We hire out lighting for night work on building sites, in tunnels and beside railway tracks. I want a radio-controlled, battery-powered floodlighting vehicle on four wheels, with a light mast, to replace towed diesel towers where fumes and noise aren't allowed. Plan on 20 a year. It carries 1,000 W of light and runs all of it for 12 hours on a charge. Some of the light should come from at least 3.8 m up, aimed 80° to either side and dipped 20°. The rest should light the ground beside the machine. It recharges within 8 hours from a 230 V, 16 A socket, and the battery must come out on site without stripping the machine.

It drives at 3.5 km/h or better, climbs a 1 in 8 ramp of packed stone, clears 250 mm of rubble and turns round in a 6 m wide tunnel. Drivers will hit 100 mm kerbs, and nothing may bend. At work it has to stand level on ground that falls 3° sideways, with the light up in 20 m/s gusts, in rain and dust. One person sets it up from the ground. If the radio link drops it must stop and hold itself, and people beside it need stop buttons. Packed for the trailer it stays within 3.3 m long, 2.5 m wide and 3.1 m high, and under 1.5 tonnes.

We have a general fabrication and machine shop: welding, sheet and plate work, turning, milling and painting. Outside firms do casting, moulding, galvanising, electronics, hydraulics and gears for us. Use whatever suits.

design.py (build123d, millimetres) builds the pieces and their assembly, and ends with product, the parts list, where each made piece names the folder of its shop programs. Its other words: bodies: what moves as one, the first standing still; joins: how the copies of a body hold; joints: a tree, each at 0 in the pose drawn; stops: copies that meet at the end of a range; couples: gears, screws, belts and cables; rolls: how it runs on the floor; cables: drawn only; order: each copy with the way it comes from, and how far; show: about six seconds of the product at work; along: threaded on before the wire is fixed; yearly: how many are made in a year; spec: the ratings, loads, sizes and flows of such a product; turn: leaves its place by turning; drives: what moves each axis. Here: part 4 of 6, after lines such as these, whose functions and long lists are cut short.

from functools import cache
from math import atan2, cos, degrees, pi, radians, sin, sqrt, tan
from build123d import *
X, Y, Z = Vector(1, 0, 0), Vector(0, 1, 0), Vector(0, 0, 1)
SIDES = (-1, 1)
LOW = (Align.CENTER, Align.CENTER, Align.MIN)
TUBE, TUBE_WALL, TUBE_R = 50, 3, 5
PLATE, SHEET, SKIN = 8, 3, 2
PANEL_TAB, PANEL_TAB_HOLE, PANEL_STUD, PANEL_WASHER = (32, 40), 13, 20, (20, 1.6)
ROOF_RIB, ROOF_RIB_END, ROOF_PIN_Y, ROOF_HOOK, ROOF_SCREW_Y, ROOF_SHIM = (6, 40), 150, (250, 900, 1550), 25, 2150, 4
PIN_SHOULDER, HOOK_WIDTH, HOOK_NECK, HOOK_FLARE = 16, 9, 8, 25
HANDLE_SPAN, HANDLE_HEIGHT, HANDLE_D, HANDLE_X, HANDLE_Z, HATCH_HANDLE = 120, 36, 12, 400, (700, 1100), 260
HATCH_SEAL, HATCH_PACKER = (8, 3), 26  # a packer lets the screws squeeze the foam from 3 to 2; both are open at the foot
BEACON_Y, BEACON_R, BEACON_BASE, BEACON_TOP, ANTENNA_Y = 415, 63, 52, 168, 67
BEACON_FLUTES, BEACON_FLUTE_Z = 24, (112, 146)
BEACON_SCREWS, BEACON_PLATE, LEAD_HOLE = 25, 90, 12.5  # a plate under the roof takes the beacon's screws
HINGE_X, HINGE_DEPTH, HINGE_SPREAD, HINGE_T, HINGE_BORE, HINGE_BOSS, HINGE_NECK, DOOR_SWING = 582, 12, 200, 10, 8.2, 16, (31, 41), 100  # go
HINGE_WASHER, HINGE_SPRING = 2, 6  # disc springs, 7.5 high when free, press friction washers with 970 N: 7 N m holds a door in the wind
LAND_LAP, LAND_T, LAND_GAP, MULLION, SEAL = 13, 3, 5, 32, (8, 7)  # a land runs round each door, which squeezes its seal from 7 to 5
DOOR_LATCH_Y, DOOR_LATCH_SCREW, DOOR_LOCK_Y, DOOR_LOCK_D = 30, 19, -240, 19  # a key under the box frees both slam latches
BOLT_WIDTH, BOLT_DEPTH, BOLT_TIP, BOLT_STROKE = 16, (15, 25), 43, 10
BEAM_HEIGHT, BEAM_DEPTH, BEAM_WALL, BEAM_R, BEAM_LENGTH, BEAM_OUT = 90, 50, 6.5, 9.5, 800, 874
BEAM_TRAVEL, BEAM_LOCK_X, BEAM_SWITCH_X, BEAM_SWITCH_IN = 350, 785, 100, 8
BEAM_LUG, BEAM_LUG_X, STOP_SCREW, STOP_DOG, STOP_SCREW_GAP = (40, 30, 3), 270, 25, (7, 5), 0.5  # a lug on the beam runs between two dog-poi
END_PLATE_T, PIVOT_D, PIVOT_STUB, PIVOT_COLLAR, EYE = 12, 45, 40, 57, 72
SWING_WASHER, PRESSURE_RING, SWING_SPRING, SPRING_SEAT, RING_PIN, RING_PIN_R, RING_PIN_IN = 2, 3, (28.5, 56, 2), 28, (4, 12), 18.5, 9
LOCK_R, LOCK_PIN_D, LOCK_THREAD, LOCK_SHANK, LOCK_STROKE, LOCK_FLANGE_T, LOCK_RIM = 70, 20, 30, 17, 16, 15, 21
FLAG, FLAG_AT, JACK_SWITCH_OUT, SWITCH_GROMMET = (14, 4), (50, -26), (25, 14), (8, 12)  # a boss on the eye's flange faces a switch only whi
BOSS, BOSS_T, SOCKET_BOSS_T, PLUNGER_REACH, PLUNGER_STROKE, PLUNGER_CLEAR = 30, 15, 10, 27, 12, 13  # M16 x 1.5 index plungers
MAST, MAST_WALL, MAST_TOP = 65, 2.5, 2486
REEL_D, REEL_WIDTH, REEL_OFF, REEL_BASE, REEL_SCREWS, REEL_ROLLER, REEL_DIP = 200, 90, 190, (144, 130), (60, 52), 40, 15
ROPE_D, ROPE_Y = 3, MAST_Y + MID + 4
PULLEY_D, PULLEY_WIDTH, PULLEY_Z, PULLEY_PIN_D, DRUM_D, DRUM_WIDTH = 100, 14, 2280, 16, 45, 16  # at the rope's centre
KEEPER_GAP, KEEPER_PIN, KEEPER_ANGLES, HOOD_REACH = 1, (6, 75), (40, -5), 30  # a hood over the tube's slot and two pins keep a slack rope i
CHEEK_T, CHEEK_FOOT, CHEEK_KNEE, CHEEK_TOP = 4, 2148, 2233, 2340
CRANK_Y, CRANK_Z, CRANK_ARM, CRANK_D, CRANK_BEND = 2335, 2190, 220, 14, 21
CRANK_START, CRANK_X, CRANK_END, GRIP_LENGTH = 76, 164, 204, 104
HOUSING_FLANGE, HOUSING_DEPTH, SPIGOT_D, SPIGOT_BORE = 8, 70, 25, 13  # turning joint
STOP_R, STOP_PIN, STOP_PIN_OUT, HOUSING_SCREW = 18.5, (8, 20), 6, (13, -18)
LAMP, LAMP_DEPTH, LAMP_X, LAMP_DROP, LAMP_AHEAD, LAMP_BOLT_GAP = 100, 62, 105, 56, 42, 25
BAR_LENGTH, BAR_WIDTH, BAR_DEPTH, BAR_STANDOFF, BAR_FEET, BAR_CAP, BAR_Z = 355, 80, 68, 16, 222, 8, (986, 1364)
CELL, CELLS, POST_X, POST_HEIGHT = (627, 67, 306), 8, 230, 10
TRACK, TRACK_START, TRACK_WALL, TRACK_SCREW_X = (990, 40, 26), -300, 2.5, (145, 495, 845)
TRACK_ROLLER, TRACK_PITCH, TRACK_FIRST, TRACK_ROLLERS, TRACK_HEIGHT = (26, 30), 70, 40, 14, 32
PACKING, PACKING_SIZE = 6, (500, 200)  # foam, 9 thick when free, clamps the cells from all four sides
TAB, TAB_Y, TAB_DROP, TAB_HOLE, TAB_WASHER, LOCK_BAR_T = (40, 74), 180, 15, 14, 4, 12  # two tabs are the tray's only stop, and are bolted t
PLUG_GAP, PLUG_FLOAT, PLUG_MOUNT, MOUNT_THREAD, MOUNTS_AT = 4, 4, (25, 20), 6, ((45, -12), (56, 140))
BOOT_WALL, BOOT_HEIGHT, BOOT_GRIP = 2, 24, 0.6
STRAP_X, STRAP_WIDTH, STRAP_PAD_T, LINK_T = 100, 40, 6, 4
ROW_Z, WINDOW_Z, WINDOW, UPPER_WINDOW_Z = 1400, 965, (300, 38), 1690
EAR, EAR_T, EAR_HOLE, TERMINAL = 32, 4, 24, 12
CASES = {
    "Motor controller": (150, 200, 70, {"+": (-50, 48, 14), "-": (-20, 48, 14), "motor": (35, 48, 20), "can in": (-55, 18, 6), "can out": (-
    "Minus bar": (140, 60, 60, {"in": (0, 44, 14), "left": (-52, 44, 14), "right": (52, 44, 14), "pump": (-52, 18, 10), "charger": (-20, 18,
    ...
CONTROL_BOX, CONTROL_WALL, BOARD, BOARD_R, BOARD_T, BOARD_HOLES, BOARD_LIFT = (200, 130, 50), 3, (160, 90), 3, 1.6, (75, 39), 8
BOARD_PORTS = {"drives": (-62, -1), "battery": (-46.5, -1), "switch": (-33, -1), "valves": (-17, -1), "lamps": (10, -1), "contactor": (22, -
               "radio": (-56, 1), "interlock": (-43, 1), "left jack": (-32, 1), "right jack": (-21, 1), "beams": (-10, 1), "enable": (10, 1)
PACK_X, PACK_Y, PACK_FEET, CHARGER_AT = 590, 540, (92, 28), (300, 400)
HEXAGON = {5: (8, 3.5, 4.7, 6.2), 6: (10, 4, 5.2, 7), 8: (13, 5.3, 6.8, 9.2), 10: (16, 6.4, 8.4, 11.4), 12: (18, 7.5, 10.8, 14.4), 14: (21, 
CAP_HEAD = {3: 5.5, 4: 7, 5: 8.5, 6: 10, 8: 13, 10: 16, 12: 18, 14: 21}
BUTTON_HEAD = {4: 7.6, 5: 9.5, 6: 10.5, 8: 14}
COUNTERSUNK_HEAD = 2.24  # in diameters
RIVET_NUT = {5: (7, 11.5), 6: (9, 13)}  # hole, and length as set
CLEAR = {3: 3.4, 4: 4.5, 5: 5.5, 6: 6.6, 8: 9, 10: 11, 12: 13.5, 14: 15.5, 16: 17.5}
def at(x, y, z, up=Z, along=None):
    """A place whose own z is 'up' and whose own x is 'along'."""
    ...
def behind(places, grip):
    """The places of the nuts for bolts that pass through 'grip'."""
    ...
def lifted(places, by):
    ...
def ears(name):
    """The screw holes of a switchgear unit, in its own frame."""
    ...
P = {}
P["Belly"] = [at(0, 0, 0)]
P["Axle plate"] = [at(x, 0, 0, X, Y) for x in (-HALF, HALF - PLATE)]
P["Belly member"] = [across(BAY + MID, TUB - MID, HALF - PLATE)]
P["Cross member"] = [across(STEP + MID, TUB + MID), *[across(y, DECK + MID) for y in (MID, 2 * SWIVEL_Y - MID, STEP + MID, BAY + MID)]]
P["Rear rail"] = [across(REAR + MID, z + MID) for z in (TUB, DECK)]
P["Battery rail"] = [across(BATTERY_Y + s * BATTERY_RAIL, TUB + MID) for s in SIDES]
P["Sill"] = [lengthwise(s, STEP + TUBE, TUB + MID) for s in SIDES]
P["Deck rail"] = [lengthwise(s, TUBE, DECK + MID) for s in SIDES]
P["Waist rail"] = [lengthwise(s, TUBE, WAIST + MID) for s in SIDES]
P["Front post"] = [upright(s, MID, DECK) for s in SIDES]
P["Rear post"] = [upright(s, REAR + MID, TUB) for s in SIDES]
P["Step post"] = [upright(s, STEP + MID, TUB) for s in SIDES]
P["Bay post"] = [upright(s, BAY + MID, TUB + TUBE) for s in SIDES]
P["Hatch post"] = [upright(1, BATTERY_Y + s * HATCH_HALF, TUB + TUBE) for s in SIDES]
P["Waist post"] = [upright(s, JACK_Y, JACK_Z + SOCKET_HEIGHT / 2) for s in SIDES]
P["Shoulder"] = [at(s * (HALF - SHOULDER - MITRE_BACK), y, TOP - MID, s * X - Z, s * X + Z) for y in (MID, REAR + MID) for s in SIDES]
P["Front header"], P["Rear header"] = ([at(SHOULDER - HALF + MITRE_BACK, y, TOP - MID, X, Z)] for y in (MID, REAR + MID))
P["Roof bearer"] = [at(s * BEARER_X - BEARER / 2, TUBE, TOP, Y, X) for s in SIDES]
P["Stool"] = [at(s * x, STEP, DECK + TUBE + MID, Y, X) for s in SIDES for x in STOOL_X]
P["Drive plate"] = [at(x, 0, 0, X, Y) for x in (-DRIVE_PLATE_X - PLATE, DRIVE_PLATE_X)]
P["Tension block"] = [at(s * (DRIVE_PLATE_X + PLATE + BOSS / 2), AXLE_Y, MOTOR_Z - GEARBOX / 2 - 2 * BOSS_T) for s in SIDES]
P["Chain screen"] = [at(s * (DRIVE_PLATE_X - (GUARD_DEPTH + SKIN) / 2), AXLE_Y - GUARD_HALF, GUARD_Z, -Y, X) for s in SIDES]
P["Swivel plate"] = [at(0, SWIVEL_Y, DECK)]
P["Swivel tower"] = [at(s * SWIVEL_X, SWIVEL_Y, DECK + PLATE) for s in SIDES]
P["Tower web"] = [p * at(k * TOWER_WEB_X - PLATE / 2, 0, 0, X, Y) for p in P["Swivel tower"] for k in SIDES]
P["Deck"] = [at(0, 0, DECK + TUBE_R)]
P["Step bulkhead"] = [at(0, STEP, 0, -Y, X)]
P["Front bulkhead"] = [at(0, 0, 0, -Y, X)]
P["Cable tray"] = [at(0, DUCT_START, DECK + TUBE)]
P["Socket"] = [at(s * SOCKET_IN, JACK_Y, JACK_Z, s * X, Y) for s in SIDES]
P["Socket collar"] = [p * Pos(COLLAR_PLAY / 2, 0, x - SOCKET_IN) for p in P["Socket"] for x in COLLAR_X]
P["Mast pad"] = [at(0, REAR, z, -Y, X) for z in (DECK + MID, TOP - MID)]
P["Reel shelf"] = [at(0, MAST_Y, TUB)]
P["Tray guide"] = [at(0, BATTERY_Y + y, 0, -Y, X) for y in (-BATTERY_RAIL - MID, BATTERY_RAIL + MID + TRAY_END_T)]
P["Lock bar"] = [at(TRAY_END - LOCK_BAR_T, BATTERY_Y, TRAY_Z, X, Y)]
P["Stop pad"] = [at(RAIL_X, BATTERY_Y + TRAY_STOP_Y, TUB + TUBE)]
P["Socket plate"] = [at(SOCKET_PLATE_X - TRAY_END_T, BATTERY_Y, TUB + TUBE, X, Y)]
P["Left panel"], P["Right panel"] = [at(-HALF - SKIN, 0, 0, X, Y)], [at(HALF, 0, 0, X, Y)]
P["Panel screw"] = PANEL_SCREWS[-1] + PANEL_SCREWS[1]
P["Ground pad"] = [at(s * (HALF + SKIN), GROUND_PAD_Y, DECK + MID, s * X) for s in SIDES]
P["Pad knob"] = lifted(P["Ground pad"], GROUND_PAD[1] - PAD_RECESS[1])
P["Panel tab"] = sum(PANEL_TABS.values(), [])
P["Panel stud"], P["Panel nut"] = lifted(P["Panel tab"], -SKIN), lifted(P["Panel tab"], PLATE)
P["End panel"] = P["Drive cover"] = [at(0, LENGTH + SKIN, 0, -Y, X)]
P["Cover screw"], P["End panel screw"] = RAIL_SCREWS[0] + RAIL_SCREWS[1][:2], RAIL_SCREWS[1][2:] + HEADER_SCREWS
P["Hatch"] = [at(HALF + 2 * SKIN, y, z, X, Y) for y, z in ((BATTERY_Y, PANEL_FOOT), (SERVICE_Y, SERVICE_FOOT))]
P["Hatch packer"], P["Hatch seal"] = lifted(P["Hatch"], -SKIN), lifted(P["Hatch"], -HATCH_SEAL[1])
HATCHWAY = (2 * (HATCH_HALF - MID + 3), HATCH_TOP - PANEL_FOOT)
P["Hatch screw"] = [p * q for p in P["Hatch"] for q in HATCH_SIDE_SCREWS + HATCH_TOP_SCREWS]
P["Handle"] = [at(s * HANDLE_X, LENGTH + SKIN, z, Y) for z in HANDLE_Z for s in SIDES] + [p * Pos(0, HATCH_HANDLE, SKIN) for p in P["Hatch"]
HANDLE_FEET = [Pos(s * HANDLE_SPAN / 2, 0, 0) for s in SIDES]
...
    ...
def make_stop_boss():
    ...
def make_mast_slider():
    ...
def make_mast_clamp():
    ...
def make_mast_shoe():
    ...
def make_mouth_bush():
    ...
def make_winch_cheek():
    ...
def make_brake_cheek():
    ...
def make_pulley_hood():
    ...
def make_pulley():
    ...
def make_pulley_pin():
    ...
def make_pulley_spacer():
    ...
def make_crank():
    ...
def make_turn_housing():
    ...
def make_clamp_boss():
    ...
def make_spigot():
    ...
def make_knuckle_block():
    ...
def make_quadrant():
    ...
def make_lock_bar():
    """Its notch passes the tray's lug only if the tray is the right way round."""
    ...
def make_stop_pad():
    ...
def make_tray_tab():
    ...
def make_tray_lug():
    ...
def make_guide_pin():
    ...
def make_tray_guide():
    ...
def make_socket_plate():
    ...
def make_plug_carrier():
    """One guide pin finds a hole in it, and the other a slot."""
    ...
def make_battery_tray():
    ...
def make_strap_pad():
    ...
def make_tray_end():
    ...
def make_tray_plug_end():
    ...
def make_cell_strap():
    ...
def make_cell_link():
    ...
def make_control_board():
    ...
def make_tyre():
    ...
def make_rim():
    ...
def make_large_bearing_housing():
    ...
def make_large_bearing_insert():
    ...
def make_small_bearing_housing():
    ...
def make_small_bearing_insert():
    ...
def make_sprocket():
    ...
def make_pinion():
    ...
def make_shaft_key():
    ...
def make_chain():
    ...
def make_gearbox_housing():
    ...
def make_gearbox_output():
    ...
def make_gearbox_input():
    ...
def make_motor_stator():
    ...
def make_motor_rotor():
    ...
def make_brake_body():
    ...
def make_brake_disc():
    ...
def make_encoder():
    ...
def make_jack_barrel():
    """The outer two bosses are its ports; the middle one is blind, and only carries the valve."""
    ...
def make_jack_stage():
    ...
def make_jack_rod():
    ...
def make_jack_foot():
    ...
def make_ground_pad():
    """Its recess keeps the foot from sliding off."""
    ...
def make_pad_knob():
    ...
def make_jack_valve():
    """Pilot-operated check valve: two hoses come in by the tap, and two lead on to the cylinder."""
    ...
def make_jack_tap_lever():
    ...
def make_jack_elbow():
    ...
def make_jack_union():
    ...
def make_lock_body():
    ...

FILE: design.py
def make_lock_pin():
    r, tip = LOCK_PIN_D / 2, -LOCK_SHANK - LOCK_STROKE
    with BuildPart() as part:
        turned((0, tip), (r - 1, tip), (r, tip + 1), (r, -4), (12, -4), (12, 0), (r, 0), (r, 24), (13, 24), (13, 34), (21, 39), (21, 45), (18, 48), (0, 48))
    return part.part


def make_plunger_body():
    with BuildPart() as part:
        round_bar(16, -BOSS_T, 0)
        flat(hexagon(19), 8)
        round_bar(16, 8, 20)
        holes([Pos(0, 0, 20)], 10.06, 20 + BOSS_T)
        round_bar(13.1, -4, PLUNGER_STROKE, mode=Mode.SUBTRACT)
    return part.part


def make_plunger_pin():
    with BuildPart() as part:
        turned((0, -PLUNGER_REACH), (4, -PLUNGER_REACH), (5, 1 - PLUNGER_REACH), (5, -4), (6.5, -4), (6.5, 0), (5, 0), (5, 20), (9, 20), (9, 30), (15, 34), (15, 39), (12, 42), (0, 42))
    return part.part


WINCH_DEPTH = 36


def make_winch_brake():
    with BuildPart() as part:
        round_bar(66, 0, WINCH_DEPTH)
        for a in (0, 90, 180):
            flat(Rot(0, 0, a) * Pos(20.5, 0) * slot(41, 16), 6)
        holes([Pos(0, 0, WINCH_DEPTH)], 22.1, WINCH_DEPTH)
        round_bar(54.1, 9.95, 24.05, mode=Mode.SUBTRACT)
        holes(P["Winch screw"], CLEAR[6], 6, "Winch brake")
    return part.part


def make_winch_drum():
    """The rope lies in three layers; the first is drawn as part of the core"""
    with BuildPart() as part:
        middle, far, core, end = -CHEEK_T - MAST / 2, -CHEEK_T - MAST + 1, (DRUM_D - ROPE_D) / 2, CRANK_START + 20 - MAST / 2 - CHEEK_T
        turned((0, far - 1 - CHEEK_T), (6, far - 1 - CHEEK_T), (6, far), (11, far), (11, 10), (27, 10), (27, 24), (11, 24), (11, end), (0, end))
        low, high = middle - DRUM_WIDTH / 2, middle + DRUM_WIDTH / 2
        turned((0, low - 3), (31, low - 3), (31, low), (core, low), (core, high), (31, high), (31, high + 3), (0, high + 3))
        holes([Pos(0, 0, end)], CRANK_D + 0.1, 20)
        holes(lifted(P["Crank pin"], 22), 5, 22, "Winch drum")
    return part.part


def make_grip_spindle():
    with BuildPart() as part:
        turned((0, -10), (4, -10), (4, 0), (7, 0), (7, 5), (5, 5), (5, GRIP_LENGTH - 8), (7, GRIP_LENGTH - 8), (7, GRIP_LENGTH - 2), (0, GRIP_LENGTH - 2))
        window(Pos(0, 0, GRIP_LENGTH - 2), hexagon(5), 4)
    return part.part


def make_crank_grip():
    with BuildPart() as part:
        turned((5.1, 5.1), (11, 5.1, 2), (13, GRIP_LENGTH, 5), (7.5, GRIP_LENGTH), (7.5, GRIP_LENGTH - 8.1), (5.1, GRIP_LENGTH - 8.1))
    return part.part


def make_rope_ferrule():
    with BuildPart() as part:
        flat(rectangle(14, 9, 2), 3)
        round_bar(8, 0, 16)
    return part.part


# ---------------------------------------------------------------- bought: lamps and electrics

LAMP_CORNER, LAMP_FRONT = 24, 26


def make_lamp():
    """A finned floodlight; its z is the beam."""
    back = LAMP_FRONT - LAMP_DEPTH
    with BuildPart() as fins:
        turned((0, back), (38, back, 14), (52, 0), (0, 0))
        with BuildSketch():
            with GridLocations(10, 0, 9, 1):
                Rectangle(3, LAMP - 8)
        extrude(amount=back, mode=Mode.INTERSECT)
    with BuildPart() as part:
        flat(rectangle(LAMP, LAMP, LAMP_CORNER), LAMP_FRONT + 8, -8)
        round_bar(20, -8, LAMP_FRONT, [Pos(x, k * (LAMP / 2 + 7 - abs(x) / 7), 0) for x in (-38, 0, 38) for k in SIDES], Mode.SUBTRACT)  # notches in the bezel
        flat(rectangle(LAMP - 30, LAMP - 30, 16), 10, -18)
        add(fins.part)
        extrude(Pos(0, 0, LAMP_FRONT) * rectangle(LAMP - 14, LAMP - 14, LAMP_CORNER - 7), 4, dir=-Z, mode=Mode.SUBTRACT)
        for s in SIDES:
            round_bar(16, 40, LAMP / 2 + 2, [at(0, 0, 0, s * X)])
            holes([at(s * (LAMP / 2 + 2), 0, 0, s * X)], 8, 12)
    return part.part


def make_lamp_lens():
    with BuildPart() as part:
        flat(rectangle(LAMP - 14, LAMP - 14, LAMP_CORNER - 7), 3, LAMP_FRONT - 4)
        with Locations((0, 0, LAMP_FRONT - 1)), GridLocations(24, 24, 3, 3):
            Cone(10, 6, 1, align=LOW)
    return part.part


BAR_LENS = (BAR_STANDOFF + BAR_DEPTH - 5, BAR_STANDOFF + BAR_DEPTH - 2), (7 - BAR_WIDTH / 2, BAR_WIDTH / 2 - 7), (10 - BAR_LENGTH / 2, BAR_LENGTH / 2 - 10)
BAR_SOCKETS = [at(BAR_STANDOFF, 0, k * BAR_FEET / 2, -X) for k in SIDES]


def make_light_bar():
    """Its x is the beam."""
    with BuildPart() as part:
        back, front, half = BAR_STANDOFF, BAR_STANDOFF + BAR_DEPTH, BAR_WIDTH / 2
        section = outline((back, -half + 6, 26), (front, -half - 1, 3), (front, half + 1, 3), (back, half - 6, 26))
        flat(section, BAR_LENGTH, -BAR_LENGTH / 2)
        for k in SIDES:  # seams of the end caps
            window(Pos(0, 0, k * (BAR_LENGTH / 2 - BAR_CAP)), section - offset(section, -1, mode=Mode.PRIVATE), 0.6)
        block((front - 2, front), (9 - half, half - 9), (12 - BAR_LENGTH / 2, BAR_LENGTH / 2 - 12), Mode.SUBTRACT)
        block(*BAR_LENS, Mode.SUBTRACT)
        holes(BAR_SOCKETS, 10, 14)
    return part.part


def make_light_bar_lens():
    with BuildPart() as part:
        block(*BAR_LENS)
    return part.part


BAR_STUD = SKIN + TUBE + 14


def make_light_bar_foot():
    """The bar's lead comes out through the stud."""
    with BuildPart() as part:
        flat(rectangle(22, 42, 4), BAR_STANDOFF)
        round_bar(10, -BAR_STUD, BAR_STANDOFF + 12)
        round_bar(6.5, -BAR_STUD, BAR_STANDOFF + 12, mode=Mode.SUBTRACT)
    return part.part


def make_beacon_base():
    with BuildPart() as part:
        turned((0, 0), (34, 0), (34, 10), (BEACON_R, 14, 22), (BEACON_R + 1, BEACON_BASE), (0, BEACON_BASE))
        holes([at(s * BEACON_SCREWS, 0, 0, -Z) for s in SIDES], 6, 12)
    return part.part


def beacon_dome(inset, mode=Mode.ADD):
    r, top = BEACON_R - inset, BEACON_TOP - inset
    turned((0, BEACON_BASE), (r, BEACON_BASE), (r - 4, BEACON_BASE + 48, 150), (r - 27, top, 36 - inset), (0, top), mode=mode)


def make_beacon_lens():
    with BuildPart() as part:
        beacon_dome(0)
        with Locations((0, 0, BEACON_FLUTE_Z[0])), PolarLocations(BEACON_R - 10, BEACON_FLUTES, 180 / BEACON_FLUTES):
            Box(30, 4, BEACON_FLUTE_Z[1] - BEACON_FLUTE_Z[0], align=LOW, mode=Mode.SUBTRACT)
        beacon_dome(1)
        beacon_dome(3, Mode.SUBTRACT)
    return part.part


def make_beacon_lamp():
    with BuildPart() as part:
        flat(hexagon(46), 80, BEACON_BASE)
    return part.part


def make_antenna():
    with BuildPart() as part:
        turned((0, -14), (6, -14), (6, 0), (10, 0), (8, 62), (4, 66), (4, 444), (7, 448), (7, 490, 5), (0, 490))
        round_bar(11, 0, 16, [at(0, 0, 73, X)])  # thumb screw
    return part.part


def switchgear(name, fins=0):
    """A housing with its fixing ears, and the terminals on its lower face."""
    width, height, depth, terminals = CASES[name]
    flat(Pos(0, height / 2) * rectangle(width, height + 2 * EAR, 6), EAR_T)
    flat(Pos(0, height / 2) * rectangle(width, height, 6), depth - 10 * bool(fins))
    if fins:
        with Locations((0, height / 2, depth - 10)), GridLocations((width - 16) / (fins - 1), 0, fins, 1):
            Box(3, height - 10, 10, align=LOW)
    for x, z, d in terminals.values():
        round_bar(d + 4, 0, TERMINAL, [at(x, 0, z, -Y)])
    holes(ears(name), CLEAR[6 if name == "Charger" else 5], EAR_T)


def make_motor_controller():
    with BuildPart() as part:
        switchgear("Motor controller", fins=12)
    return part.part


def make_minus_bar():
    with BuildPart() as part:
        switchgear("Minus bar")
    return part.part


def make_fuse_block():
    with BuildPart() as part:
        switchgear("Fuse block")
        with Locations((0, 60, CASES["Fuse block"][2])), GridLocations(25, 0, 5, 1):
            Box(16, 60, 8, align=LOW)  # fuse covers
    return part.part


def make_contactor():
    with BuildPart() as part:
        switchgear("Contactor")
        round_bar(56, 60, 90, [Pos(0, 35, 0)])  # coil
    return part.part


def make_lamp_relay():
    with BuildPart() as part:
        switchgear("Lamp relay")
    return part.part


def make_converter():
    with BuildPart() as part:
        switchgear("Converter", fins=6)
    return part.part


def make_radio_receiver():
    with BuildPart() as part:
        switchgear("Radio receiver")
    return part.part


def make_safety_relay():
    with BuildPart() as part:
        switchgear("Safety relay")
    return part.part


def make_tilt_sensor():
    with BuildPart() as part:
        switchgear("Tilt sensor")
    return part.part


def make_charger():
    with BuildPart() as part:
        switchgear("Charger", fins=14)
    return part.part


def make_mains_breaker():
    with BuildPart() as part:
        switchgear("Mains breaker")
        flat(Pos(0, 45) * rectangle(44, 50, 4), 8, CASES["Mains breaker"][2])  # flap over the lever
    return part.part


def make_main_fuse():
    with BuildPart() as part:
        switchgear("Main fuse")
    return part.part


def make_battery_manager():
    with BuildPart() as part:
        switchgear("Battery manager")
    return part.part


PLUG_PINS = [Pos(s * 20, 45, CASES["Battery plug"][2]) for s in SIDES]

def make_battery_plug():
    with BuildPart() as part:
        switchgear("Battery plug")
        round_bar(16, 0, 21, PLUG_PINS)
        with Locations(*lifted(PLUG_PINS, 21)):
            Cone(8, 5, 4, align=LOW)
    return part.part


def make_plug_mount():
    d, height = PLUG_MOUNT
    with BuildPart() as part:
        round_bar(d, 0, height)
        shank(6, MOUNT_THREAD)
        holes([Pos(0, 0, height)], 6, MOUNT_THREAD + 1)
    return part.part


def make_battery_socket():
    with BuildPart() as part:
        switchgear("Battery socket")
        holes(PLUG_PINS, 18, 27)
        with Locations(*lifted(PLUG_PINS, -2)):
            Cone(9, 11, 2, align=LOW, mode=Mode.SUBTRACT)
    return part.part


BOARD_ENTRY = BOARD_LIFT + BOARD_T + 3


def make_control_box():
    width, height, depth = CONTROL_BOX
    middle = Pos(0, height / 2, 0)
    with BuildPart() as part:
        flat(middle * rectangle(width, height + 2 * EAR, 6), EAR_T)
        flat(middle * rectangle(width, height, 6), depth)
        extrude(middle * Pos(0, 0, depth) * rectangle(width - 2 * CONTROL_WALL, height - 2 * CONTROL_WALL, 3), depth - CONTROL_WALL, dir=-Z, mode=Mode.SUBTRACT)
        round_bar(7, 1, BOARD_LIFT, [middle * p for p in BOARD_SCREWS])
        round_bar(11, 1, depth, [middle * p for p in LID_SCREWS])
        holes(lifted([middle * p for p in BOARD_SCREWS], BOARD_LIFT), 3, 7)
        holes(lifted([middle * p for p in LID_SCREWS], depth), 4, 12)
        holes([at(x, height * (edge > 0), BOARD_ENTRY, edge * Y) for x, edge in BOARD_PORTS.values()], 8, CONTROL_WALL)  # membrane entries
        holes(ears("Control box"), CLEAR[5], EAR_T)
    return part.part


def make_control_box_lid():
    with BuildPart() as part:
        flat(rectangle(*CONTROL_BOX[:2], 6), CONTROL_WALL)
        holes(lifted(LID_SCREWS, CONTROL_WALL), CLEAR[4], CONTROL_WALL)
    return part.part


def make_edge_trim():
    with BuildPart() as part:
        flat(rectangle(WINDOW[0] + 6, WINDOW[1] + 6, 13), SHEET + 3, -SHEET - 1.5)
        extrude(rectangle(WINDOW[0] + 10, WINDOW[1] + 10) - rectangle(*WINDOW, 10), SHEET, dir=-Z, mode=Mode.SUBTRACT)
        window(Pos(), rectangle(WINDOW[0] - 4, WINDOW[1] - 4, 8), 10)
    return part.part


def grommet(wall, bore=18, hole=25):
    r, seat = bore / 2, hole / 2
    with BuildPart() as part:
        turned((r, 2), (seat + 2.5, 2), (seat + 2.5, 0), (seat, 0), (seat, -wall), (seat + 1.5, -wall), (seat + 0.5, -wall - 2), (r, -wall - 2))
    return part.part


def make_spigot_grommet():
    with BuildPart() as part:
        turned((5.1, -8), (SPIGOT_BORE / 2, -8), (SPIGOT_BORE / 2, 0), (9, 0), (9, 4), (6.6, 4), (5.5, 0))
    return part.part


PACK_PORTS = {"+": (25, -170, 156), "-": (-25, -120, 156), "valves": (0, -20, 200), "left out": (-45, 25, 200), "left in": (-15, 25, 200), "right out": (15, 25, 200), "right in": (45, 25, 200)}


def make_power_pack():
    """Motor, pump block with three solenoid valves, and tank."""
    with BuildPart() as part:
        flat(rectangle(2 * PACK_FEET[0] + 24, 2 * PACK_FEET[1] + 24, 6), EAR_T)
        block((-55, 55), (-40, 40), (0, 188))
        for d, start, end in ((114, -220, -40), (150, 40, 270)):
            round_bar(d, start, end, [at(0, 0, 90, Y)])
        round_bar(36, 160, 185, [Pos(0, 200, 0)])  # filler
        round_bar(36, 50, 75, [at(0, 0, z, -X) for z in (70, 115, 160)])  # coils
        for x, y, z in PACK_PORTS.values():
            round_bar(16, z - 30, z, [Pos(x, y, 0)])
        holes(PACK_SCREWS, CLEAR[6], EAR_T)
    return part.part


SIDE_UNIT_DEPTH = 55


def side_unit():
    flat(rectangle(70, 92, 10), EAR_T)
    round_bar(56, -SIDE_UNIT_DEPTH, 0)
    holes(SIDE_SCREWS, CLEAR[5], EAR_T)


def make_isolator():
    with BuildPart() as part:
        side_unit()
        round_bar(50, EAR_T, 16)
        flat(rectangle(56, 14, 5), 16, 16)
    return part.part


def make_charge_inlet():
    with BuildPart() as part:
        side_unit()
        turned((0, EAR_T), (28, EAR_T), (28, 24), (31, 24), (31, 32, 4), (0, 32))
    return part.part


def make_stop_button():
    with BuildPart() as part:
        turned((0, -14), (11, -14), (11, 0), (15, 0), (15, 12), (9, 12), (9, 18), (20, 18), (20, 30, 8), (0, 30))
    return part.part


CONTACT_BLOCK = 45


def make_stop_contact_block():
    with BuildPart() as part:
        flat(rectangle(32, 42, 4), CONTACT_BLOCK)
        round_bar(22, 0, 14, mode=Mode.SUBTRACT)
    return part.part


SWITCH_LENGTH = 45


def make_mast_switch():
    with BuildPart() as part:
        round_bar(12, -MAST_WALL, SWITCH_LENGTH)
        flat(hexagon(17), 4)
    return part.part


def make_beam_switch():
    with BuildPart() as part:
        round_bar(12, -BEAM_SWITCH_IN, SWITCH_LENGTH)
        flat(hexagon(17), 4)
    return part.part


def make_jack_switch():
    """Its lead leaves by an angled plug."""
    height, reach = JACK_SWITCH_OUT
    with BuildPart() as part:
        round_bar(12, -END_PLATE_T, height + 6)
        flat(hexagon(17), 4)
        round_bar(9, 0, reach, [at(0, 0, height, X)])
    return part.part


REEL_INLET = Pos(REEL_WIDTH / 4, 0, REEL_D / 2 + TERMINAL)
ROLLER_AXIS = at(0, REEL_OFF - REEL_ROLLER, -REEL_ROLLER, X)
ROLLER_CORNER = Vector(0, REEL_OFF, -REEL_ROLLER * (1 + tan(radians(45 + REEL_DIP / 2))))  # where the cable's two straight runs would meet
SPOUT_WAY = Vector(0, cos(radians(REEL_DIP)), -sin(radians(REEL_DIP)))
REEL_SPOUT = at(*(ROLLER_CORNER - SPOUT_WAY * REEL_D / 2), SPOUT_WAY)


def make_cable_reel():
    """Drum, spring and slip rings lie in a closed case, whose spout points towards the mast and dips a little. The guide roller is drawn fixed in its arm"""
    foot, arm = -REEL_D / 2 - EAR_T, ROLLER_AXIS.position
    with BuildPart() as part:
        round_bar(REEL_D - 2, -REEL_WIDTH / 2, REEL_WIDTH / 2, [at(0, 0, 0, X)])
        flat(rectangle(*REEL_BASE, 6), EAR_T, foot)
        flat(rectangle(REEL_WIDTH - 20, REEL_BASE[1] - 55, 6), REEL_D / 2, foot)
        round_bar(22, -50, 0, [REEL_SPOUT])
        round_bar(18, -3 * TERMINAL, 0, [REEL_INLET])
        round_bar(2 * REEL_ROLLER - 10.4, -12, 12, [ROLLER_AXIS])
        for s in SIDES:
            round_bar(2 * REEL_ROLLER + 14, s * 6, s * 10, [ROLLER_AXIS])
            extrude(Plane.YZ.offset(s * 12) * outline((0, 20), (0, -20), (arm.Y + 20, arm.Z - 20, 12), (arm.Y + 20, arm.Z + 14, 12)), EAR_T, dir=s * X)
        holes(P["Reel screw"], CLEAR[6], EAR_T, "Cable reel")
    return part.part


JUNCTION = (56, 44, 30)


def make_junction_box():
    with BuildPart() as part:
        flat(rectangle(90, 20, 4), EAR_T)
        flat(rectangle(*JUNCTION[:2], 5), JUNCTION[2])
        holes(P["Junction screw"], CLEAR[5], EAR_T, "Junction box")
    return part.part


LATCH_DEPTH, LOCK_LENGTH = BOLT_DEPTH[1] + 3, 40


def make_door_latch():
    """Its ejector stands beside the mullion, and pushes the freed door ajar."""
    half, nose, depth = BOLT_WIDTH / 2, BOLT_TIP - BOLT_STROKE, (-BOLT_DEPTH[1] - 0.05, 0.05 - BOLT_DEPTH[0])
    with BuildPart() as part:
        block((-MULLION / 2, nose), (-half - 4, half + 4), (-LATCH_DEPTH, 0))
        flat(rectangle(16, 2 * DOOR_LATCH_SCREW + 14, 3), EAR_T, -EAR_T)
        round_bar(7, 0, LAND_T + LAND_GAP, [Pos(nose - 4, 0, 0)])
        block((-2 - BOLT_STROKE, 2), (-half - 2.05, half + 2.05), depth, Mode.SUBTRACT)
        block((2, nose), (-half - 0.05, half + 0.05), depth, Mode.SUBTRACT)
        holes([Pos(0, k * DOOR_LATCH_SCREW, 0) for k in SIDES], CLEAR[4], EAR_T)
    return part.part


def make_latch_bolt():
    half, (front, back) = BOLT_WIDTH / 2, BOLT_DEPTH
    with BuildPart() as part:
        extrude(Plane.XZ * outline((0, -front), (0, -back), (BOLT_TIP, -back), (BOLT_TIP, 0.5 - back), (KEEPER_X - 0.5, -front)), half, both=True)
        block((-2, 2), (-half - 2, half + 2), (-back, -front))
    return part.part


def make_door_lock():
    with BuildPart() as part:
        turned((0, -LOCK_LENGTH), (DOOR_LOCK_D / 2, -LOCK_LENGTH), (DOOR_LOCK_D / 2, 0), (12, 0), (12, 4, 2), (0, 4))
        block((-4, 4), (-1, 1), (-10, 4), Mode.SUBTRACT)
    return part.part


def make_door_lock_nut():
    with BuildPart() as part:
        flat(hexagon(24), 4)
        holes([Pos(0, 0, 4)], DOOR_LOCK_D, 4)
    return part.part


def make_door_seal():
    """Drawn at its free height, as far into the land as into the door."""
    with BuildPart() as part:
        flat(rectangle(*[v + 2 * SEAL[0] for v in DOOR_WINDOW], 2 * SEAL[0]), SEAL[1])
        window(Pos(), rectangle(*DOOR_WINDOW, SEAL[0]), SEAL[1])
    return part.part


def make_hatch_seal():
    """Drawn at its free height."""
    width, height = HATCHWAY[0] + 4, HATCHWAY[1] + 2
    with BuildPart() as part:
        flat(rectangle(width + 2 * HATCH_SEAL[0], 2 * (height + HATCH_SEAL[0]), 20), HATCH_SEAL[1])
        window(Pos(), rectangle(width, 2 * height, 20 - HATCH_SEAL[0]), HATCH_SEAL[1])
        split(bisect_by=Plane.XZ, keep=Keep.BOTTOM)
    return part.part


def make_handle():
    with BuildPart() as part:
        with BuildLine():
            FilletPolyline(*[(s * HANDLE_SPAN / 2, 0, z) for s, z in ((-1, 0), (-1, HANDLE_HEIGHT), (1, HANDLE_HEIGHT), (1, 0))], radius=1.5 * HANDLE_D)
        with BuildSketch(Plane(HANDLE_FEET[0])):
            Circle(HANDLE_D / 2)
        sweep()
        holes(behind(HANDLE_FEET, 0), 6, 12)
    return part.part


EARTH_LUG = (20, 0, 3)


def make_earth_lug():
    with BuildPart() as part:
        round_bar(12, 0, 1)
        block((0, 12), (-2.5, 2.5), (0, 1))
        round_bar(5.6, 10, EARTH_LUG[0], [at(0, 0, EARTH_LUG[2], X)])
        holes([Pos(0, 0, 1)], 6.4, 1)
    return part.part


GLAND_HEIGHT = 25


def make_cable_gland():
    with BuildPart() as part:
        turned((5.1, -8), (8, -8), (8, 3.5), (7.6, 3.5), (7.6, 5.5), (10.6, 5.5), (10.6, 19), (10, 20.1), (7.6, GLAND_HEIGHT), (5.1, GLAND_HEIGHT))
        flat(hexagon(19), 3.5)
        round_bar(10.2, 0, 3.5, mode=Mode.SUBTRACT)
    return part.part


def make_cell():
    with BuildPart() as part:
        extrude(Plane.YZ * Pos(0, CELL[2] / 2) * rectangle(*CELL[1:], 4), CELL[0] / 2, both=True)
        round_bar(36, CELL[2], CELL[2] + POST_HEIGHT, [Pos(s * POST_X, 0, 0) for s in SIDES])
        holes([Pos(s * POST_X, 0, CELL[2] + POST_HEIGHT) for s in SIDES], 12, 20)
    return part.part


LUG_LENGTH, LUG_RISE = 48, 8


def make_cable_lug():
    with BuildPart() as part:
        flat(Pos(-6, 0) * slot(14, 26), LINK_T)
        round_bar(16, 20, LUG_LENGTH, [at(0, 0, LUG_RISE, -X)])
        holes([Pos(0, 0, LINK_T)], 13, LINK_T)
    return part.part

def make_link_boot():
    """The sensing lead passes its middle."""
    size, wall = (36 - BOOT_GRIP, CELL[1] + 36 - BOOT_GRIP), BOOT_WALL
    with BuildPart() as part:
        flat(rectangle(*[v + 2 * wall for v in size], 8 + wall), BOOT_HEIGHT + wall)
        window(Pos(), rectangle(*size, 8), BOOT_HEIGHT)
        holes([Pos(0, 0, BOOT_HEIGHT + wall)], 5, wall)
    return part.part


def make_lug_boot():
    wall, height = BOOT_WALL, POST_HEIGHT + LUG_RISE + 9
    with BuildPart() as part:
        round_bar(36 + 2 * wall, 0, height + wall)
        block((-LUG_LENGTH - 1 - wall, 0), (-13.5 - wall, 13.5 + wall), (0, height + wall))
        round_bar(36 - BOOT_GRIP, 0, height, mode=Mode.SUBTRACT)
        block((-LUG_LENGTH - 1, 0), (-13.5, 13.5), (0, height), Mode.SUBTRACT)
        holes([at(-LUG_LENGTH - 1 - wall, 0, POST_HEIGHT + LUG_RISE, -X)], 14, wall)
    return part.part


def make_cell_packing():
    """Drawn as fitted."""
    with BuildPart() as part:
        flat(rectangle(*PACKING_SIZE), PACKING)
    return part.part


ROLLER_AXES = [at(TRACK_FIRST + k * TRACK_PITCH, 0, TRACK_HEIGHT - TRACK_ROLLER[0] / 2, Y) for k in range(TRACK_ROLLERS)]


def make_roller_track():
    length, width, height = TRACK
    with BuildPart() as part:
        block((0, length), (-width / 2, width / 2), (0, height))
        block((0, length), (TRACK_WALL - width / 2, width / 2 - TRACK_WALL), (TRACK_WALL, height), Mode.SUBTRACT)
        round_bar(TRACK_ROLLER[0], -TRACK_ROLLER[1] / 2, TRACK_ROLLER[1] / 2, ROLLER_AXES)
        round_bar(8, -width / 2, width / 2, ROLLER_AXES)
        holes(P["Track screw"][:3], CLEAR[6], TRACK_WALL, "Roller track")
    return part.part


# ---------------------------------------------------------------- bought: fasteners

def shank(d, length):
    turned((0, 0), (0, -length), (d / 2 - min(0.12 * d, 0.6), -length), (d / 2, min(0.12 * d, 0.6) - length), (d / 2, 0))


def chamfered_hexagon(flats, height):
    corner = flats / sqrt(3)
    edge = 0.8 * (corner - flats / 2)
    flat(hexagon(flats), height)
    turned((0, 0), (flats / 2, 0), (corner + 0.01, edge), (corner + 0.01, height - edge), (flats / 2, height), (0, height), mode=Mode.INTERSECT)


@cache
def hex_bolt(d, length):
    with BuildPart() as part:
        chamfered_hexagon(*HEXAGON[d][:2])
        shank(d, length)
    return part.part


@cache
def nut(d, locking=True, height=None):
    flats, _, plain, overall = HEXAGON[d]
    with BuildPart() as part:
        chamfered_hexagon(flats, height or plain)
        if locking:
            turned((0, plain), (0.47 * flats, plain), (0.4 * flats, overall), (0, overall))
        holes([Pos(0, 0, overall)], d, overall)
    return part.part


@cache
def cap_screw(d, length):
    with BuildPart() as part:
        r = CAP_HEAD[d] / 2
        turned((0, 0), (r, 0), (r, 0.9 * d), (r - 0.09 * d, d), (0, d))
        shank(d, length)
        window(Pos(0, 0, d), hexagon(0.8 * d), 0.55 * d)
    return part.part


@cache
def button_screw(d, length):
    with BuildPart() as part:
        r, height = BUTTON_HEAD[d] / 2, 0.55 * d
        with BuildSketch(Plane.XZ):
            with BuildLine():
                Polyline((r, 0.08 * d), (r, 0), (0, 0), (0, height), (0.4 * d, height))
                RadiusArc((0.4 * d, height), (r, 0.08 * d), 1.1 * r)
            make_face()
        revolve(axis=Axis.Z)
        shank(d, length)
        window(Pos(0, 0, height), hexagon(0.62 * d), 0.33 * d)
    return part.part


@cache
def countersunk_screw(d, length):
    with BuildPart() as part:
        turned((0, 0), (0, -0.62 * d), (d / 2, -0.62 * d), (COUNTERSUNK_HEAD * d / 2, 0))
        shank(d, length)
        window(Pos(), hexagon(0.62 * d), 0.4 * d)
    return part.part


@cache
def set_screw(d, length):
    with BuildPart() as part:
        shank(d, length)
        window(Pos(), hexagon(d / 2), 0.39 * length)
    return part.part


def make_beam_stop_screw():
    with BuildPart() as part:
        shank(10, STOP_SCREW - STOP_DOG[1])
        round_bar(STOP_DOG[0], -STOP_SCREW, 0)
        window(Pos(), hexagon(5), 6)
    return part.part


@cache
def washer(bore, outside, thickness):
    with BuildPart() as part:
        round_bar(outside, 0, thickness)
        holes([Pos(0, 0, thickness)], bore, thickness)
    return part.part


@cache
def spring_pin(d, length):
    """Drawn as fitted, without its slit; free, it is 0.5 larger than its hole"""
    with BuildPart() as part:
        turned((0.3 * d, 0), (d / 2 - 0.4, 0), (d / 2, 1), (d / 2, length - 1), (d / 2 - 0.4, length), (0.3 * d, length))
    return part.part


RIVET_NUT_NECK = 5


@cache
def rivet_nut(d):
    """Drawn as set; its thin rim, which sinks into the hole's edge, is left off"""
    hole, length = RIVET_NUT[d]
    r, neck, bulge = hole / 2, d / 2 + 0.2, hole / 2 + 1.5
    with BuildPart() as part:
        turned((neck, 0), (r, 0), (r, -SHEET), (bulge, -SHEET), (bulge, -SHEET - 1.5), (r, -SHEET - 1.5), (r, -length), (d / 2, -length), (d / 2, -RIVET_NUT_NECK), (neck, -RIVET_NUT_NECK))
    return part.part


def clinch_stud(length):
    with BuildPart() as part:
        turned((0, 0), (3, 0), (3, length - 0.6), (2.4, length), (0, length))
    return part.part


def make_panel_nut():
    with BuildPart() as part:
        add(washer(6.4, *PANEL_WASHER))
        with Locations((0, 0, PANEL_WASHER[1])):
            add(nut(6, False))
    return part.part


def shoulder_screw(shoulder):
    with BuildPart() as part:
        round_bar(13, 0, 5.5)
        round_bar(8, -shoulder, 0)
        round_bar(6, -shoulder - SHOULDER_THREAD, -shoulder)
        window(Pos(0, 0, 5.5), hexagon(4), 3)
    return part.part


# ---------------------------------------------------------------- assembly

def placed(name, piece):
    return [place * piece for place in P[name]]


if __name__ == "__main__":
    assembly = Compound(children=[
        *placed("Belly", make_belly()),  # Belly
        *placed("Axle plate", make_axle_plate()),  # Axle plate
        *placed("Belly member", make_belly_member()),  # Belly member
        *placed("Cross member", make_cross_member()),  # Cross member
        *placed("Rear rail", make_rear_rail()),  # Rear rail
        *placed("Battery rail", make_battery_rail()),  # Battery rail
        *placed("Sill", make_sill()),  # Sill
        *placed("Deck rail", make_deck_rail()),  # Deck rail
        *placed("Waist rail", make_waist_rail()),  # Waist rail
        *placed("Front post", make_front_post()),  # Front post
        *placed("Rear post", make_rear_post()),  # Rear post
        *placed("Step post", make_step_post()),  # Step post
        *placed("Bay post", make_bay_post()),  # Bay post
        *placed("Hatch post", make_hatch_post()),  # Hatch post
        *placed("Waist post", make_waist_post()),  # Waist post
        *placed("Shoulder", make_shoulder()),  # Shoulder
        *placed("Front header", make_front_header()),  # Front header
        *placed("Rear header", make_rear_header()),  # Rear header
        *placed("Roof bearer", make_roof_bearer()),  # Roof bearer
        *placed("Stool", make_stool()),  # Stool
        *placed("Drive plate", make_drive_plate()),  # Drive plate
        *placed("Tension block", make_tension_block()),  # Tension block
        *placed("Chain screen", make_chain_screen()),  # Chain screen
        *placed("Swivel plate", make_swivel_plate()),  # Swivel plate
        *placed("Swivel tower", make_swivel_tower()),  # Swivel tower
        *placed("Tower web", make_tower_web()),  # Tower web
        *placed("Deck", make_deck()),  # Deck
        *placed("Step bulkhead", make_step_bulkhead()),  # Step bulkhead
        *placed("Front bulkhead", make_front_bulkhead()),  # Front bulkhead
        *placed("Cable tray", make_cable_tray()),  # Cable tray
        *placed("Socket", make_socket()),  # Socket
        *placed("Socket collar", make_socket_collar()),  # Socket collar
        *placed("Mast pad", make_mast_pad()),  # Mast pad
        *placed("Reel shelf", make_reel_shelf()),  # Reel shelf
        *placed("Tray guide", make_tray_guide()),  # Tray guide
        *placed("Lock bar", make_lock_bar()),  # Lock bar
        *placed("Stop pad", make_stop_pad()),  # Stop pad
        *placed("Socket plate", make_socket_plate()),  # Socket plate
        *placed("Panel tab", make_panel_tab()),  # Panel tab
        *placed("Rivet nut", rivet_nut(6)),  # Rivet nut
        *placed("Small rivet nut", rivet_nut(5)),  # Small rivet nut
        *placed("Left panel", make_left_panel()),  # Left panel
        *placed("Right panel", make_right_panel()),  # Right panel
        *placed("Panel screw", button_screw(6, 16)),  # Panel screw
        *placed("Panel stud", clinch_stud(PANEL_STUD)),  # Panel stud
        *placed("Panel nut", make_panel_nut()),  # Panel nut
        *placed("End panel", make_end_panel()),  # End panel
        *placed("End panel screw", button_screw(6, 16)),  # End panel screw
        *placed("Drive cover", make_drive_cover()),  # Drive cover
        *placed("Cover screw", button_screw(6, 16)),  # Cover screw
        *placed("Hatch", make_hatch()),  # Hatch
        *placed("Hatch packer", make_hatch_packer()),  # Hatch packer
        *placed("Hatch seal", make_hatch_seal()),  # Hatch seal
        *placed("Hatch screw", button_screw(6, 20)),  # Hatch screw
        *placed("Handle", make_handle()),  # Handle
        *placed("Handle screw", button_screw(6, 10)),  # Handle screw
        *placed("Roof", make_roof()),  # Roof
        *placed("Roof side", make_roof_side()),  # Roof side
        *placed("Roof rib", make_roof_rib()),  # Roof rib
        *placed("Roof pin", shoulder_screw(PIN_SHOULDER)),  # Roof pin
        *placed("Roof screw", button_screw(6, 16)),  # Roof screw
        *placed("Roof shim", washer(6.4, 18, ROOF_SHIM)),  # Roof shim
        *placed("Mast collar", make_mast_collar()),  # Mast collar
        *placed("Beacon base", make_beacon_base()),  # Beacon base
        *placed("Beacon lens", make_beacon_lens()),  # Beacon lens
        *placed("Beacon lamp", make_beacon_lamp()),  # Beacon lamp
        *placed("Beacon plate", make_beacon_plate()),  # Beacon plate
        *placed("Beacon screw", button_screw(6, 16)),  # Beacon screw
        *placed("Antenna", make_antenna()),  # Antenna
        *placed("Antenna nut", nut(12, False, 6)),  # Antenna nut
        *placed("Light bar", make_light_bar()),  # Light bar
        *placed("Light bar lens", make_light_bar_lens()),  # Light bar lens
        *placed("Light bar foot", make_light_bar_foot()),  # Light bar foot
        *placed("Light bar nut", nut(10)),  # Light bar nut
        *placed("Box wrapper", make_box_wrapper()),  # Box wrapper
        *placed("Left box side", make_left_box_side()),  # Left box side
        *placed("Right box side", make_right_box_side()),  # Right box side
        *placed("Box screw", button_screw(6, 16)),  # Box screw
        *placed("Door", make_door()),  # Door
        *placed("Door rib", make_door_rib()),  # Door rib
        *placed("Door keeper", make_door_keeper()),  # Door keeper
        *placed("Hinge arm", make_hinge_arm()),  # Hinge arm
        *placed("Hinge lug", make_hinge_lug()),  # Hinge lug
        *placed("Hinge washer", washer(HINGE_BORE, HINGE_BOSS, HINGE_WASHER)),  # Hinge washer
        *placed("Hinge spring", washer(HINGE_BORE, HINGE_BOSS, HINGE_SPRING)),  # Hinge spring
        *placed("Hinge screw", shoulder_screw(HINGE_SHOULDER)),  # Hinge screw
        *placed("Door land", make_door_land()),  # Door land
        *placed("Land packer", make_land_packer()),  # Land packer
        *placed("Side packer", make_side_packer()),  # Side packer

        *placed("Door seal", make_door_seal()),  # Door seal
        *placed("Door latch", make_door_latch()),  # Door latch
        *placed("Latch bolt", make_latch_bolt()),  # Latch bolt
        *placed("Latch screw", button_screw(4, 8)),  # Latch screw
        *placed("Door lock", make_door_lock()),  # Door lock
        *placed("Door lock nut", make_door_lock_nut()),  # Door lock nut
        *placed("Minus bar", make_minus_bar()),  # Minus bar
        *placed("Control box", make_control_box()),  # Control box
        *placed("Converter", make_converter()),  # Converter
        *placed("Lamp relay", make_lamp_relay()),  # Lamp relay
        *placed("Contactor", make_contactor()),  # Contactor
        *placed("Fuse block", make_fuse_block()),  # Fuse block
        *placed("Motor controller", make_motor_controller()),  # Motor controller
        *placed("Radio receiver", make_radio_receiver()),  # Radio receiver
        *placed("Safety relay", make_safety_relay()),  # Safety relay
        *placed("Tilt sensor", make_tilt_sensor()),  # Tilt sensor
        *placed("Mains breaker", make_mains_breaker()),  # Mains breaker
        *placed("Switchgear screw", button_screw(5, 16)),  # Switchgear screw
        *placed("Control board", make_control_board()),  # Control board
        *placed("Board screw", cap_screw(3, 8)),  # Board screw
        *placed("Control box lid", make_control_box_lid()),  # Control box lid
        *placed("Lid screw", button_screw(4, 12)),  # Lid screw
        *placed("Edge trim", make_edge_trim()),  # Edge trim
        *placed("Grommet", grommet(SHEET)),  # Grommet
        *placed("Charger", make_charger()),  # Charger
        *placed("Power pack", make_power_pack()),  # Power pack
        *placed("Deck screw", button_screw(6, 16)),  # Deck screw
        *placed("Isolator", make_isolator()),  # Isolator
        *placed("Charge inlet", make_charge_inlet()),  # Charge inlet
        *placed("Isolator screw", button_screw(5, 16)),  # Isolator screw
        *placed("Isolator nut", nut(5)),  # Isolator nut
        *placed("Earth stud", clinch_stud(16)),  # Earth stud
        *placed("Earth lug", make_earth_lug()),  # Earth lug
        *placed("Earth nut", nut(6)),  # Earth nut
        *placed("Stop button", make_stop_button()),  # Stop button
        *placed("Stop contact block", make_stop_contact_block()),  # Stop contact block
        *placed("Roller track", make_roller_track()),  # Roller track
        *placed("Track screw", button_screw(6, 16)),  # Track screw
        *placed("Battery tray", make_battery_tray()),  # Battery tray
        *placed("Tray end", make_tray_end()),  # Tray end
        *placed("Tray plug end", make_tray_plug_end()),  # Tray plug end
        *placed("Tray tab", make_tray_tab()),  # Tray tab
        *placed("Tray lug", make_tray_lug()),  # Tray lug
        *placed("Guide pin", make_guide_pin()),  # Guide pin
        *placed("Cell packing", make_cell_packing()),  # Cell packing
        *placed("Tray washer", washer(8.4, 23, TAB_WASHER)),  # Tray washer
        *placed("Tray bolt", hex_bolt(8, 25)),  # Tray bolt
        *placed("Tray stop screw", cap_screw(12, 10)),  # Tray stop screw
        *placed("Cell", make_cell()),  # Cell
        *placed("Cell link", make_cell_link()),  # Cell link
        *placed("Cable lug", make_cable_lug()),  # Cable lug
        *placed("Cell bolt", hex_bolt(12, 20)),  # Cell bolt
        *placed("Link boot", make_link_boot()),  # Link boot
        *placed("Lug boot", make_lug_boot()),  # Lug boot
        *placed("Cell strap", make_cell_strap()),  # Cell strap
        *placed("Strap pad", make_strap_pad()),  # Strap pad
        *placed("Strap screw", button_screw(6, 10)),  # Strap screw
        *placed("Main fuse", make_main_fuse()),  # Main fuse
        *placed("Battery plug", make_battery_plug()),  # Battery plug
        *placed("Plug carrier", make_plug_carrier()),  # Plug carrier
        *placed("Plug mount", make_plug_mount()),  # Plug mount
        *placed("Mount screw", button_screw(6, 12)),  # Mount screw
        *placed("Battery manager", make_battery_manager()),  # Battery manager
        *placed("Battery socket", make_battery_socket()),  # Battery socket
        *placed("Tray gear screw", button_screw(5, 10)),  # Tray gear screw
        *placed("Socket screw", button_screw(5, 10)),  # Socket screw
        *placed("Hub boss", make_hub_boss()),  # Hub boss
        *placed("Rim", make_rim()),  # Rim
        *placed("Hub flange", make_hub_flange()),  # Hub flange
        *placed("Tyre", make_tyre()),  # Tyre
        *placed("Wheel bolt", hex_bolt(16, 45)),  # Wheel bolt
        *placed("Wheel nut", nut(16)),  # Wheel nut
        *placed("Large bearing housing", make_large_bearing_housing()),  # Large bearing housing
        *placed("Large bearing insert", make_large_bearing_insert()),  # Large bearing insert
        *placed("Small bearing housing", make_small_bearing_housing()),  # Small bearing housing
        *placed("Small bearing insert", make_small_bearing_insert()),  # Small bearing insert
        *placed("Bearing set screw", set_screw(8, 8)),  # Bearing set screw
        *placed("Bearing bolt", hex_bolt(16, 45)),  # Bearing bolt
        *placed("Bearing nut", nut(16)),  # Bearing nut
        *placed("Leg bolt", cap_screw(14, 150)),  # Leg bolt
        *placed("Leg sleeve", make_leg_sleeve()),  # Leg sleeve
        *placed("Leg nut", nut(14)),  # Leg nut
        *placed("Half shaft", make_half_shaft()),  # Half shaft
        *placed("Shaft key", make_shaft_key()),  # Shaft key
        *placed("Sprocket", make_sprocket()),  # Sprocket
        *placed("Pinion", make_pinion()),  # Pinion
        *placed("Chain", make_chain()),  # Chain
        *placed("Gearbox housing", make_gearbox_housing()),  # Gearbox housing
        *placed("Gearbox output", make_gearbox_output()),  # Gearbox output
        *placed("Gearbox input", make_gearbox_input()),  # Gearbox input
        *placed("Motor stator", make_motor_stator()),  # Motor stator
        *placed("Motor rotor", make_motor_rotor()),  # Motor rotor
        *placed("Brake body", make_brake_body()),  # Brake body
        *placed("Brake disc", make_brake_disc()),  # Brake disc
        *placed("Encoder", make_encoder()),  # Encoder
        *placed("Gearbox washer", washer(10.5, 20, 2)),  # Gearbox washer
        *placed("Gearbox bolt", hex_bolt(10, 50)),  # Gearbox bolt
        *placed("Gearbox nut", nut(10)),  # Gearbox nut
        *placed("Motor screw", cap_screw(10, 30)),  # Motor screw
        *placed("Brake screw", cap_screw(6, 60)),  # Brake screw
        *placed("Encoder screw", button_screw(4, 10)),  # Encoder screw
        *placed("Tension screw", hex_bolt(10, 50)),  # Tension screw
        *placed("Tension nut", nut(10, False)),  # Tension nut
        *placed("Chain guard", make_chain_guard()),  # Chain guard
        *placed("Guard lid", make_guard_lid()),  # Guard lid
        *placed("Guard screw", button_screw(6, 10)),  # Guard screw
        *placed("End washer", make_end_washer()),  # End washer
        *placed("End bolt", hex_bolt(12, 25)),  # End bolt
        *placed("Castor head", make_castor_head()),  # Castor head
        *placed("Castor leg", make_castor_leg()),  # Castor leg
        *placed("Leg cap", make_leg_cap()),  # Leg cap
        *placed("Leg gusset", make_leg_gusset()),  # Leg gusset
        *placed("Spindle", make_spindle()),  # Spindle
        *placed("Stub axle", make_stub_axle()),  # Stub axle
        *placed("Beam", make_beam()),  # Beam
        *placed("Beam end plate", make_beam_end_plate()),  # Beam end plate
        *placed("Beam lug", make_beam_lug()),  # Beam lug
        *placed("Beam stop screw", make_beam_stop_screw()),  # Beam stop screw
        *placed("Beam stop nut", nut(10, False)),  # Beam stop nut
        *placed("Wear pad", make_wear_pad()),  # Wear pad
        *placed("Pad screw", countersunk_screw(4, 8)),  # Pad screw
        *placed("Beam switch", make_beam_switch()),  # Beam switch
        *placed("Hose grommet", grommet(BEAM_WALL)),  # Hose grommet
        *placed("Jack switch", make_jack_switch()),  # Jack switch
        *placed("Switch grommet", grommet(BEAM_WALL, *SWITCH_GROMMET)),  # Switch grommet
        *placed("Lock body", make_lock_body()),  # Lock body
        *placed("Lock pin", make_lock_pin()),  # Lock pin
        *placed("Swing stop pin", make_swing_stop_pin()),  # Swing stop pin
        *placed("Jack pivot", make_jack_pivot()),  # Jack pivot
        *placed("Swing washer", washer(PIVOT_D + 0.2, PIVOT_COLLAR, SWING_WASHER)),  # Swing washer
        *placed("Pressure ring", make_pressure_ring()),  # Pressure ring
        *placed("Ring pin", spring_pin(*RING_PIN)),  # Ring pin
        *placed("Swing spring", washer(*SWING_SPRING)),  # Swing spring
        *placed("Pivot cap", make_pivot_cap()),  # Pivot cap
        *placed("Pivot cap screw", countersunk_screw(8, 25)),  # Pivot cap screw
        *placed("Jack barrel", make_jack_barrel()),  # Jack barrel
        *placed("Jack stage", make_jack_stage()),  # Jack stage
        *placed("Jack rod", make_jack_rod()),  # Jack rod
        *placed("Jack foot", make_jack_foot()),  # Jack foot
        *placed("Jack valve", make_jack_valve()),  # Jack valve
        *placed("Jack tap lever", make_jack_tap_lever()),  # Jack tap lever
        *placed("Jack elbow", make_jack_elbow()),  # Jack elbow
        *placed("Jack union", make_jack_union()),  # Jack union
        *placed("Supply union", make_jack_union()),  # Supply union
        *placed("Foot screw", hex_bolt(6, 8)),  # Foot screw
        *placed("Ground pad", make_ground_pad()),  # Ground pad
        *placed("Pad knob", make_pad_knob()),  # Pad knob
        *placed("Mast tube", make_mast_tube()),  # Mast tube
        *placed("Mast foot", make_mast_foot()),  # Mast foot
        *placed("Mast lug", make_mast_lug()),  # Mast lug
        *placed("Cable reel", make_cable_reel()),  # Cable reel
        *placed("Reel screw", button_screw(6, 12)),  # Reel screw
        *placed("Mast slider", make_mast_slider()),  # Mast slider
        *placed("Mast clamp", make_mast_clamp()),  # Mast clamp
        *placed("Mast clamp bolt", hex_bolt(12, 20)),  # Mast clamp bolt
        *placed("Mast shoe", make_mast_shoe()),  # Mast shoe
        *placed("Mouth bush", make_mouth_bush()),  # Mouth bush
        *placed("Shoe screw", button_screw(5, 16)),  # Shoe screw
        *placed("Bush screw", button_screw(5, 6)),  # Bush screw
        *placed("Stop boss", make_stop_boss()),  # Stop boss
        *placed("Mast stop screw", cap_screw(10, 16)),  # Mast stop screw
        *placed("Rope ferrule", make_rope_ferrule()),  # Rope ferrule
        *placed("Cable gland", make_cable_gland()),  # Cable gland
        *placed("Mast switch", make_mast_switch()),  # Mast switch
        *placed("Winch cheek", make_winch_cheek()),  # Winch cheek
        *placed("Brake cheek", make_brake_cheek()),  # Brake cheek
        *placed("Pulley hood", make_pulley_hood()),  # Pulley hood
        *placed("Rope keeper", spring_pin(*KEEPER_PIN)),  # Rope keeper
        *placed("Pulley", make_pulley()),  # Pulley
        *placed("Pulley pin", make_pulley_pin()),  # Pulley pin
        *placed("Pulley spacer", make_pulley_spacer()),  # Pulley spacer
        *placed("Pulley washer", washer(10.5, 20, 2)),  # Pulley washer
        *placed("Pulley bolt", hex_bolt(10, 90)),  # Pulley bolt
        *placed("Pulley nut", nut(10)),  # Pulley nut
        *placed("Winch brake", make_winch_brake()),  # Winch brake
        *placed("Winch drum", make_winch_drum()),  # Winch drum
        *placed("Winch screw", button_screw(6, 20)),  # Winch screw
        *placed("Winch nut", nut(6)),  # Winch nut
        *placed("Crank", make_crank()),  # Crank
        *placed("Crank pin", spring_pin(5, 22)),  # Crank pin
        *placed("Grip spindle", make_grip_spindle()),  # Grip spindle
        *placed("Crank grip", make_crank_grip()),  # Crank grip
        *placed("Plunger boss", make_plunger_boss()),  # Plunger boss
        *placed("Latch boss", make_latch_boss()),  # Latch boss
        *placed("Plunger body", make_plunger_body()),  # Plunger body
        *placed("Plunger pin", make_plunger_pin()),  # Plunger pin
        *placed("Turn housing", make_turn_housing()),  # Turn housing
        *placed("Housing screw", button_screw(5, 10)),  # Housing screw
        *placed("Clamp boss", make_clamp_boss()),  # Clamp boss
        *placed("Turn clamp screw", hex_bolt(10, 30)),  # Turn clamp screw
        *placed("Spigot", make_spigot()),  # Spigot
        *placed("Knuckle block", make_knuckle_block()),  # Knuckle block
        *placed("Spigot grommet", make_spigot_grommet()),  # Spigot grommet
        *placed("Turn stop pin", spring_pin(*STOP_PIN)),  # Turn stop pin
        *placed("Quadrant", make_quadrant()),  # Quadrant
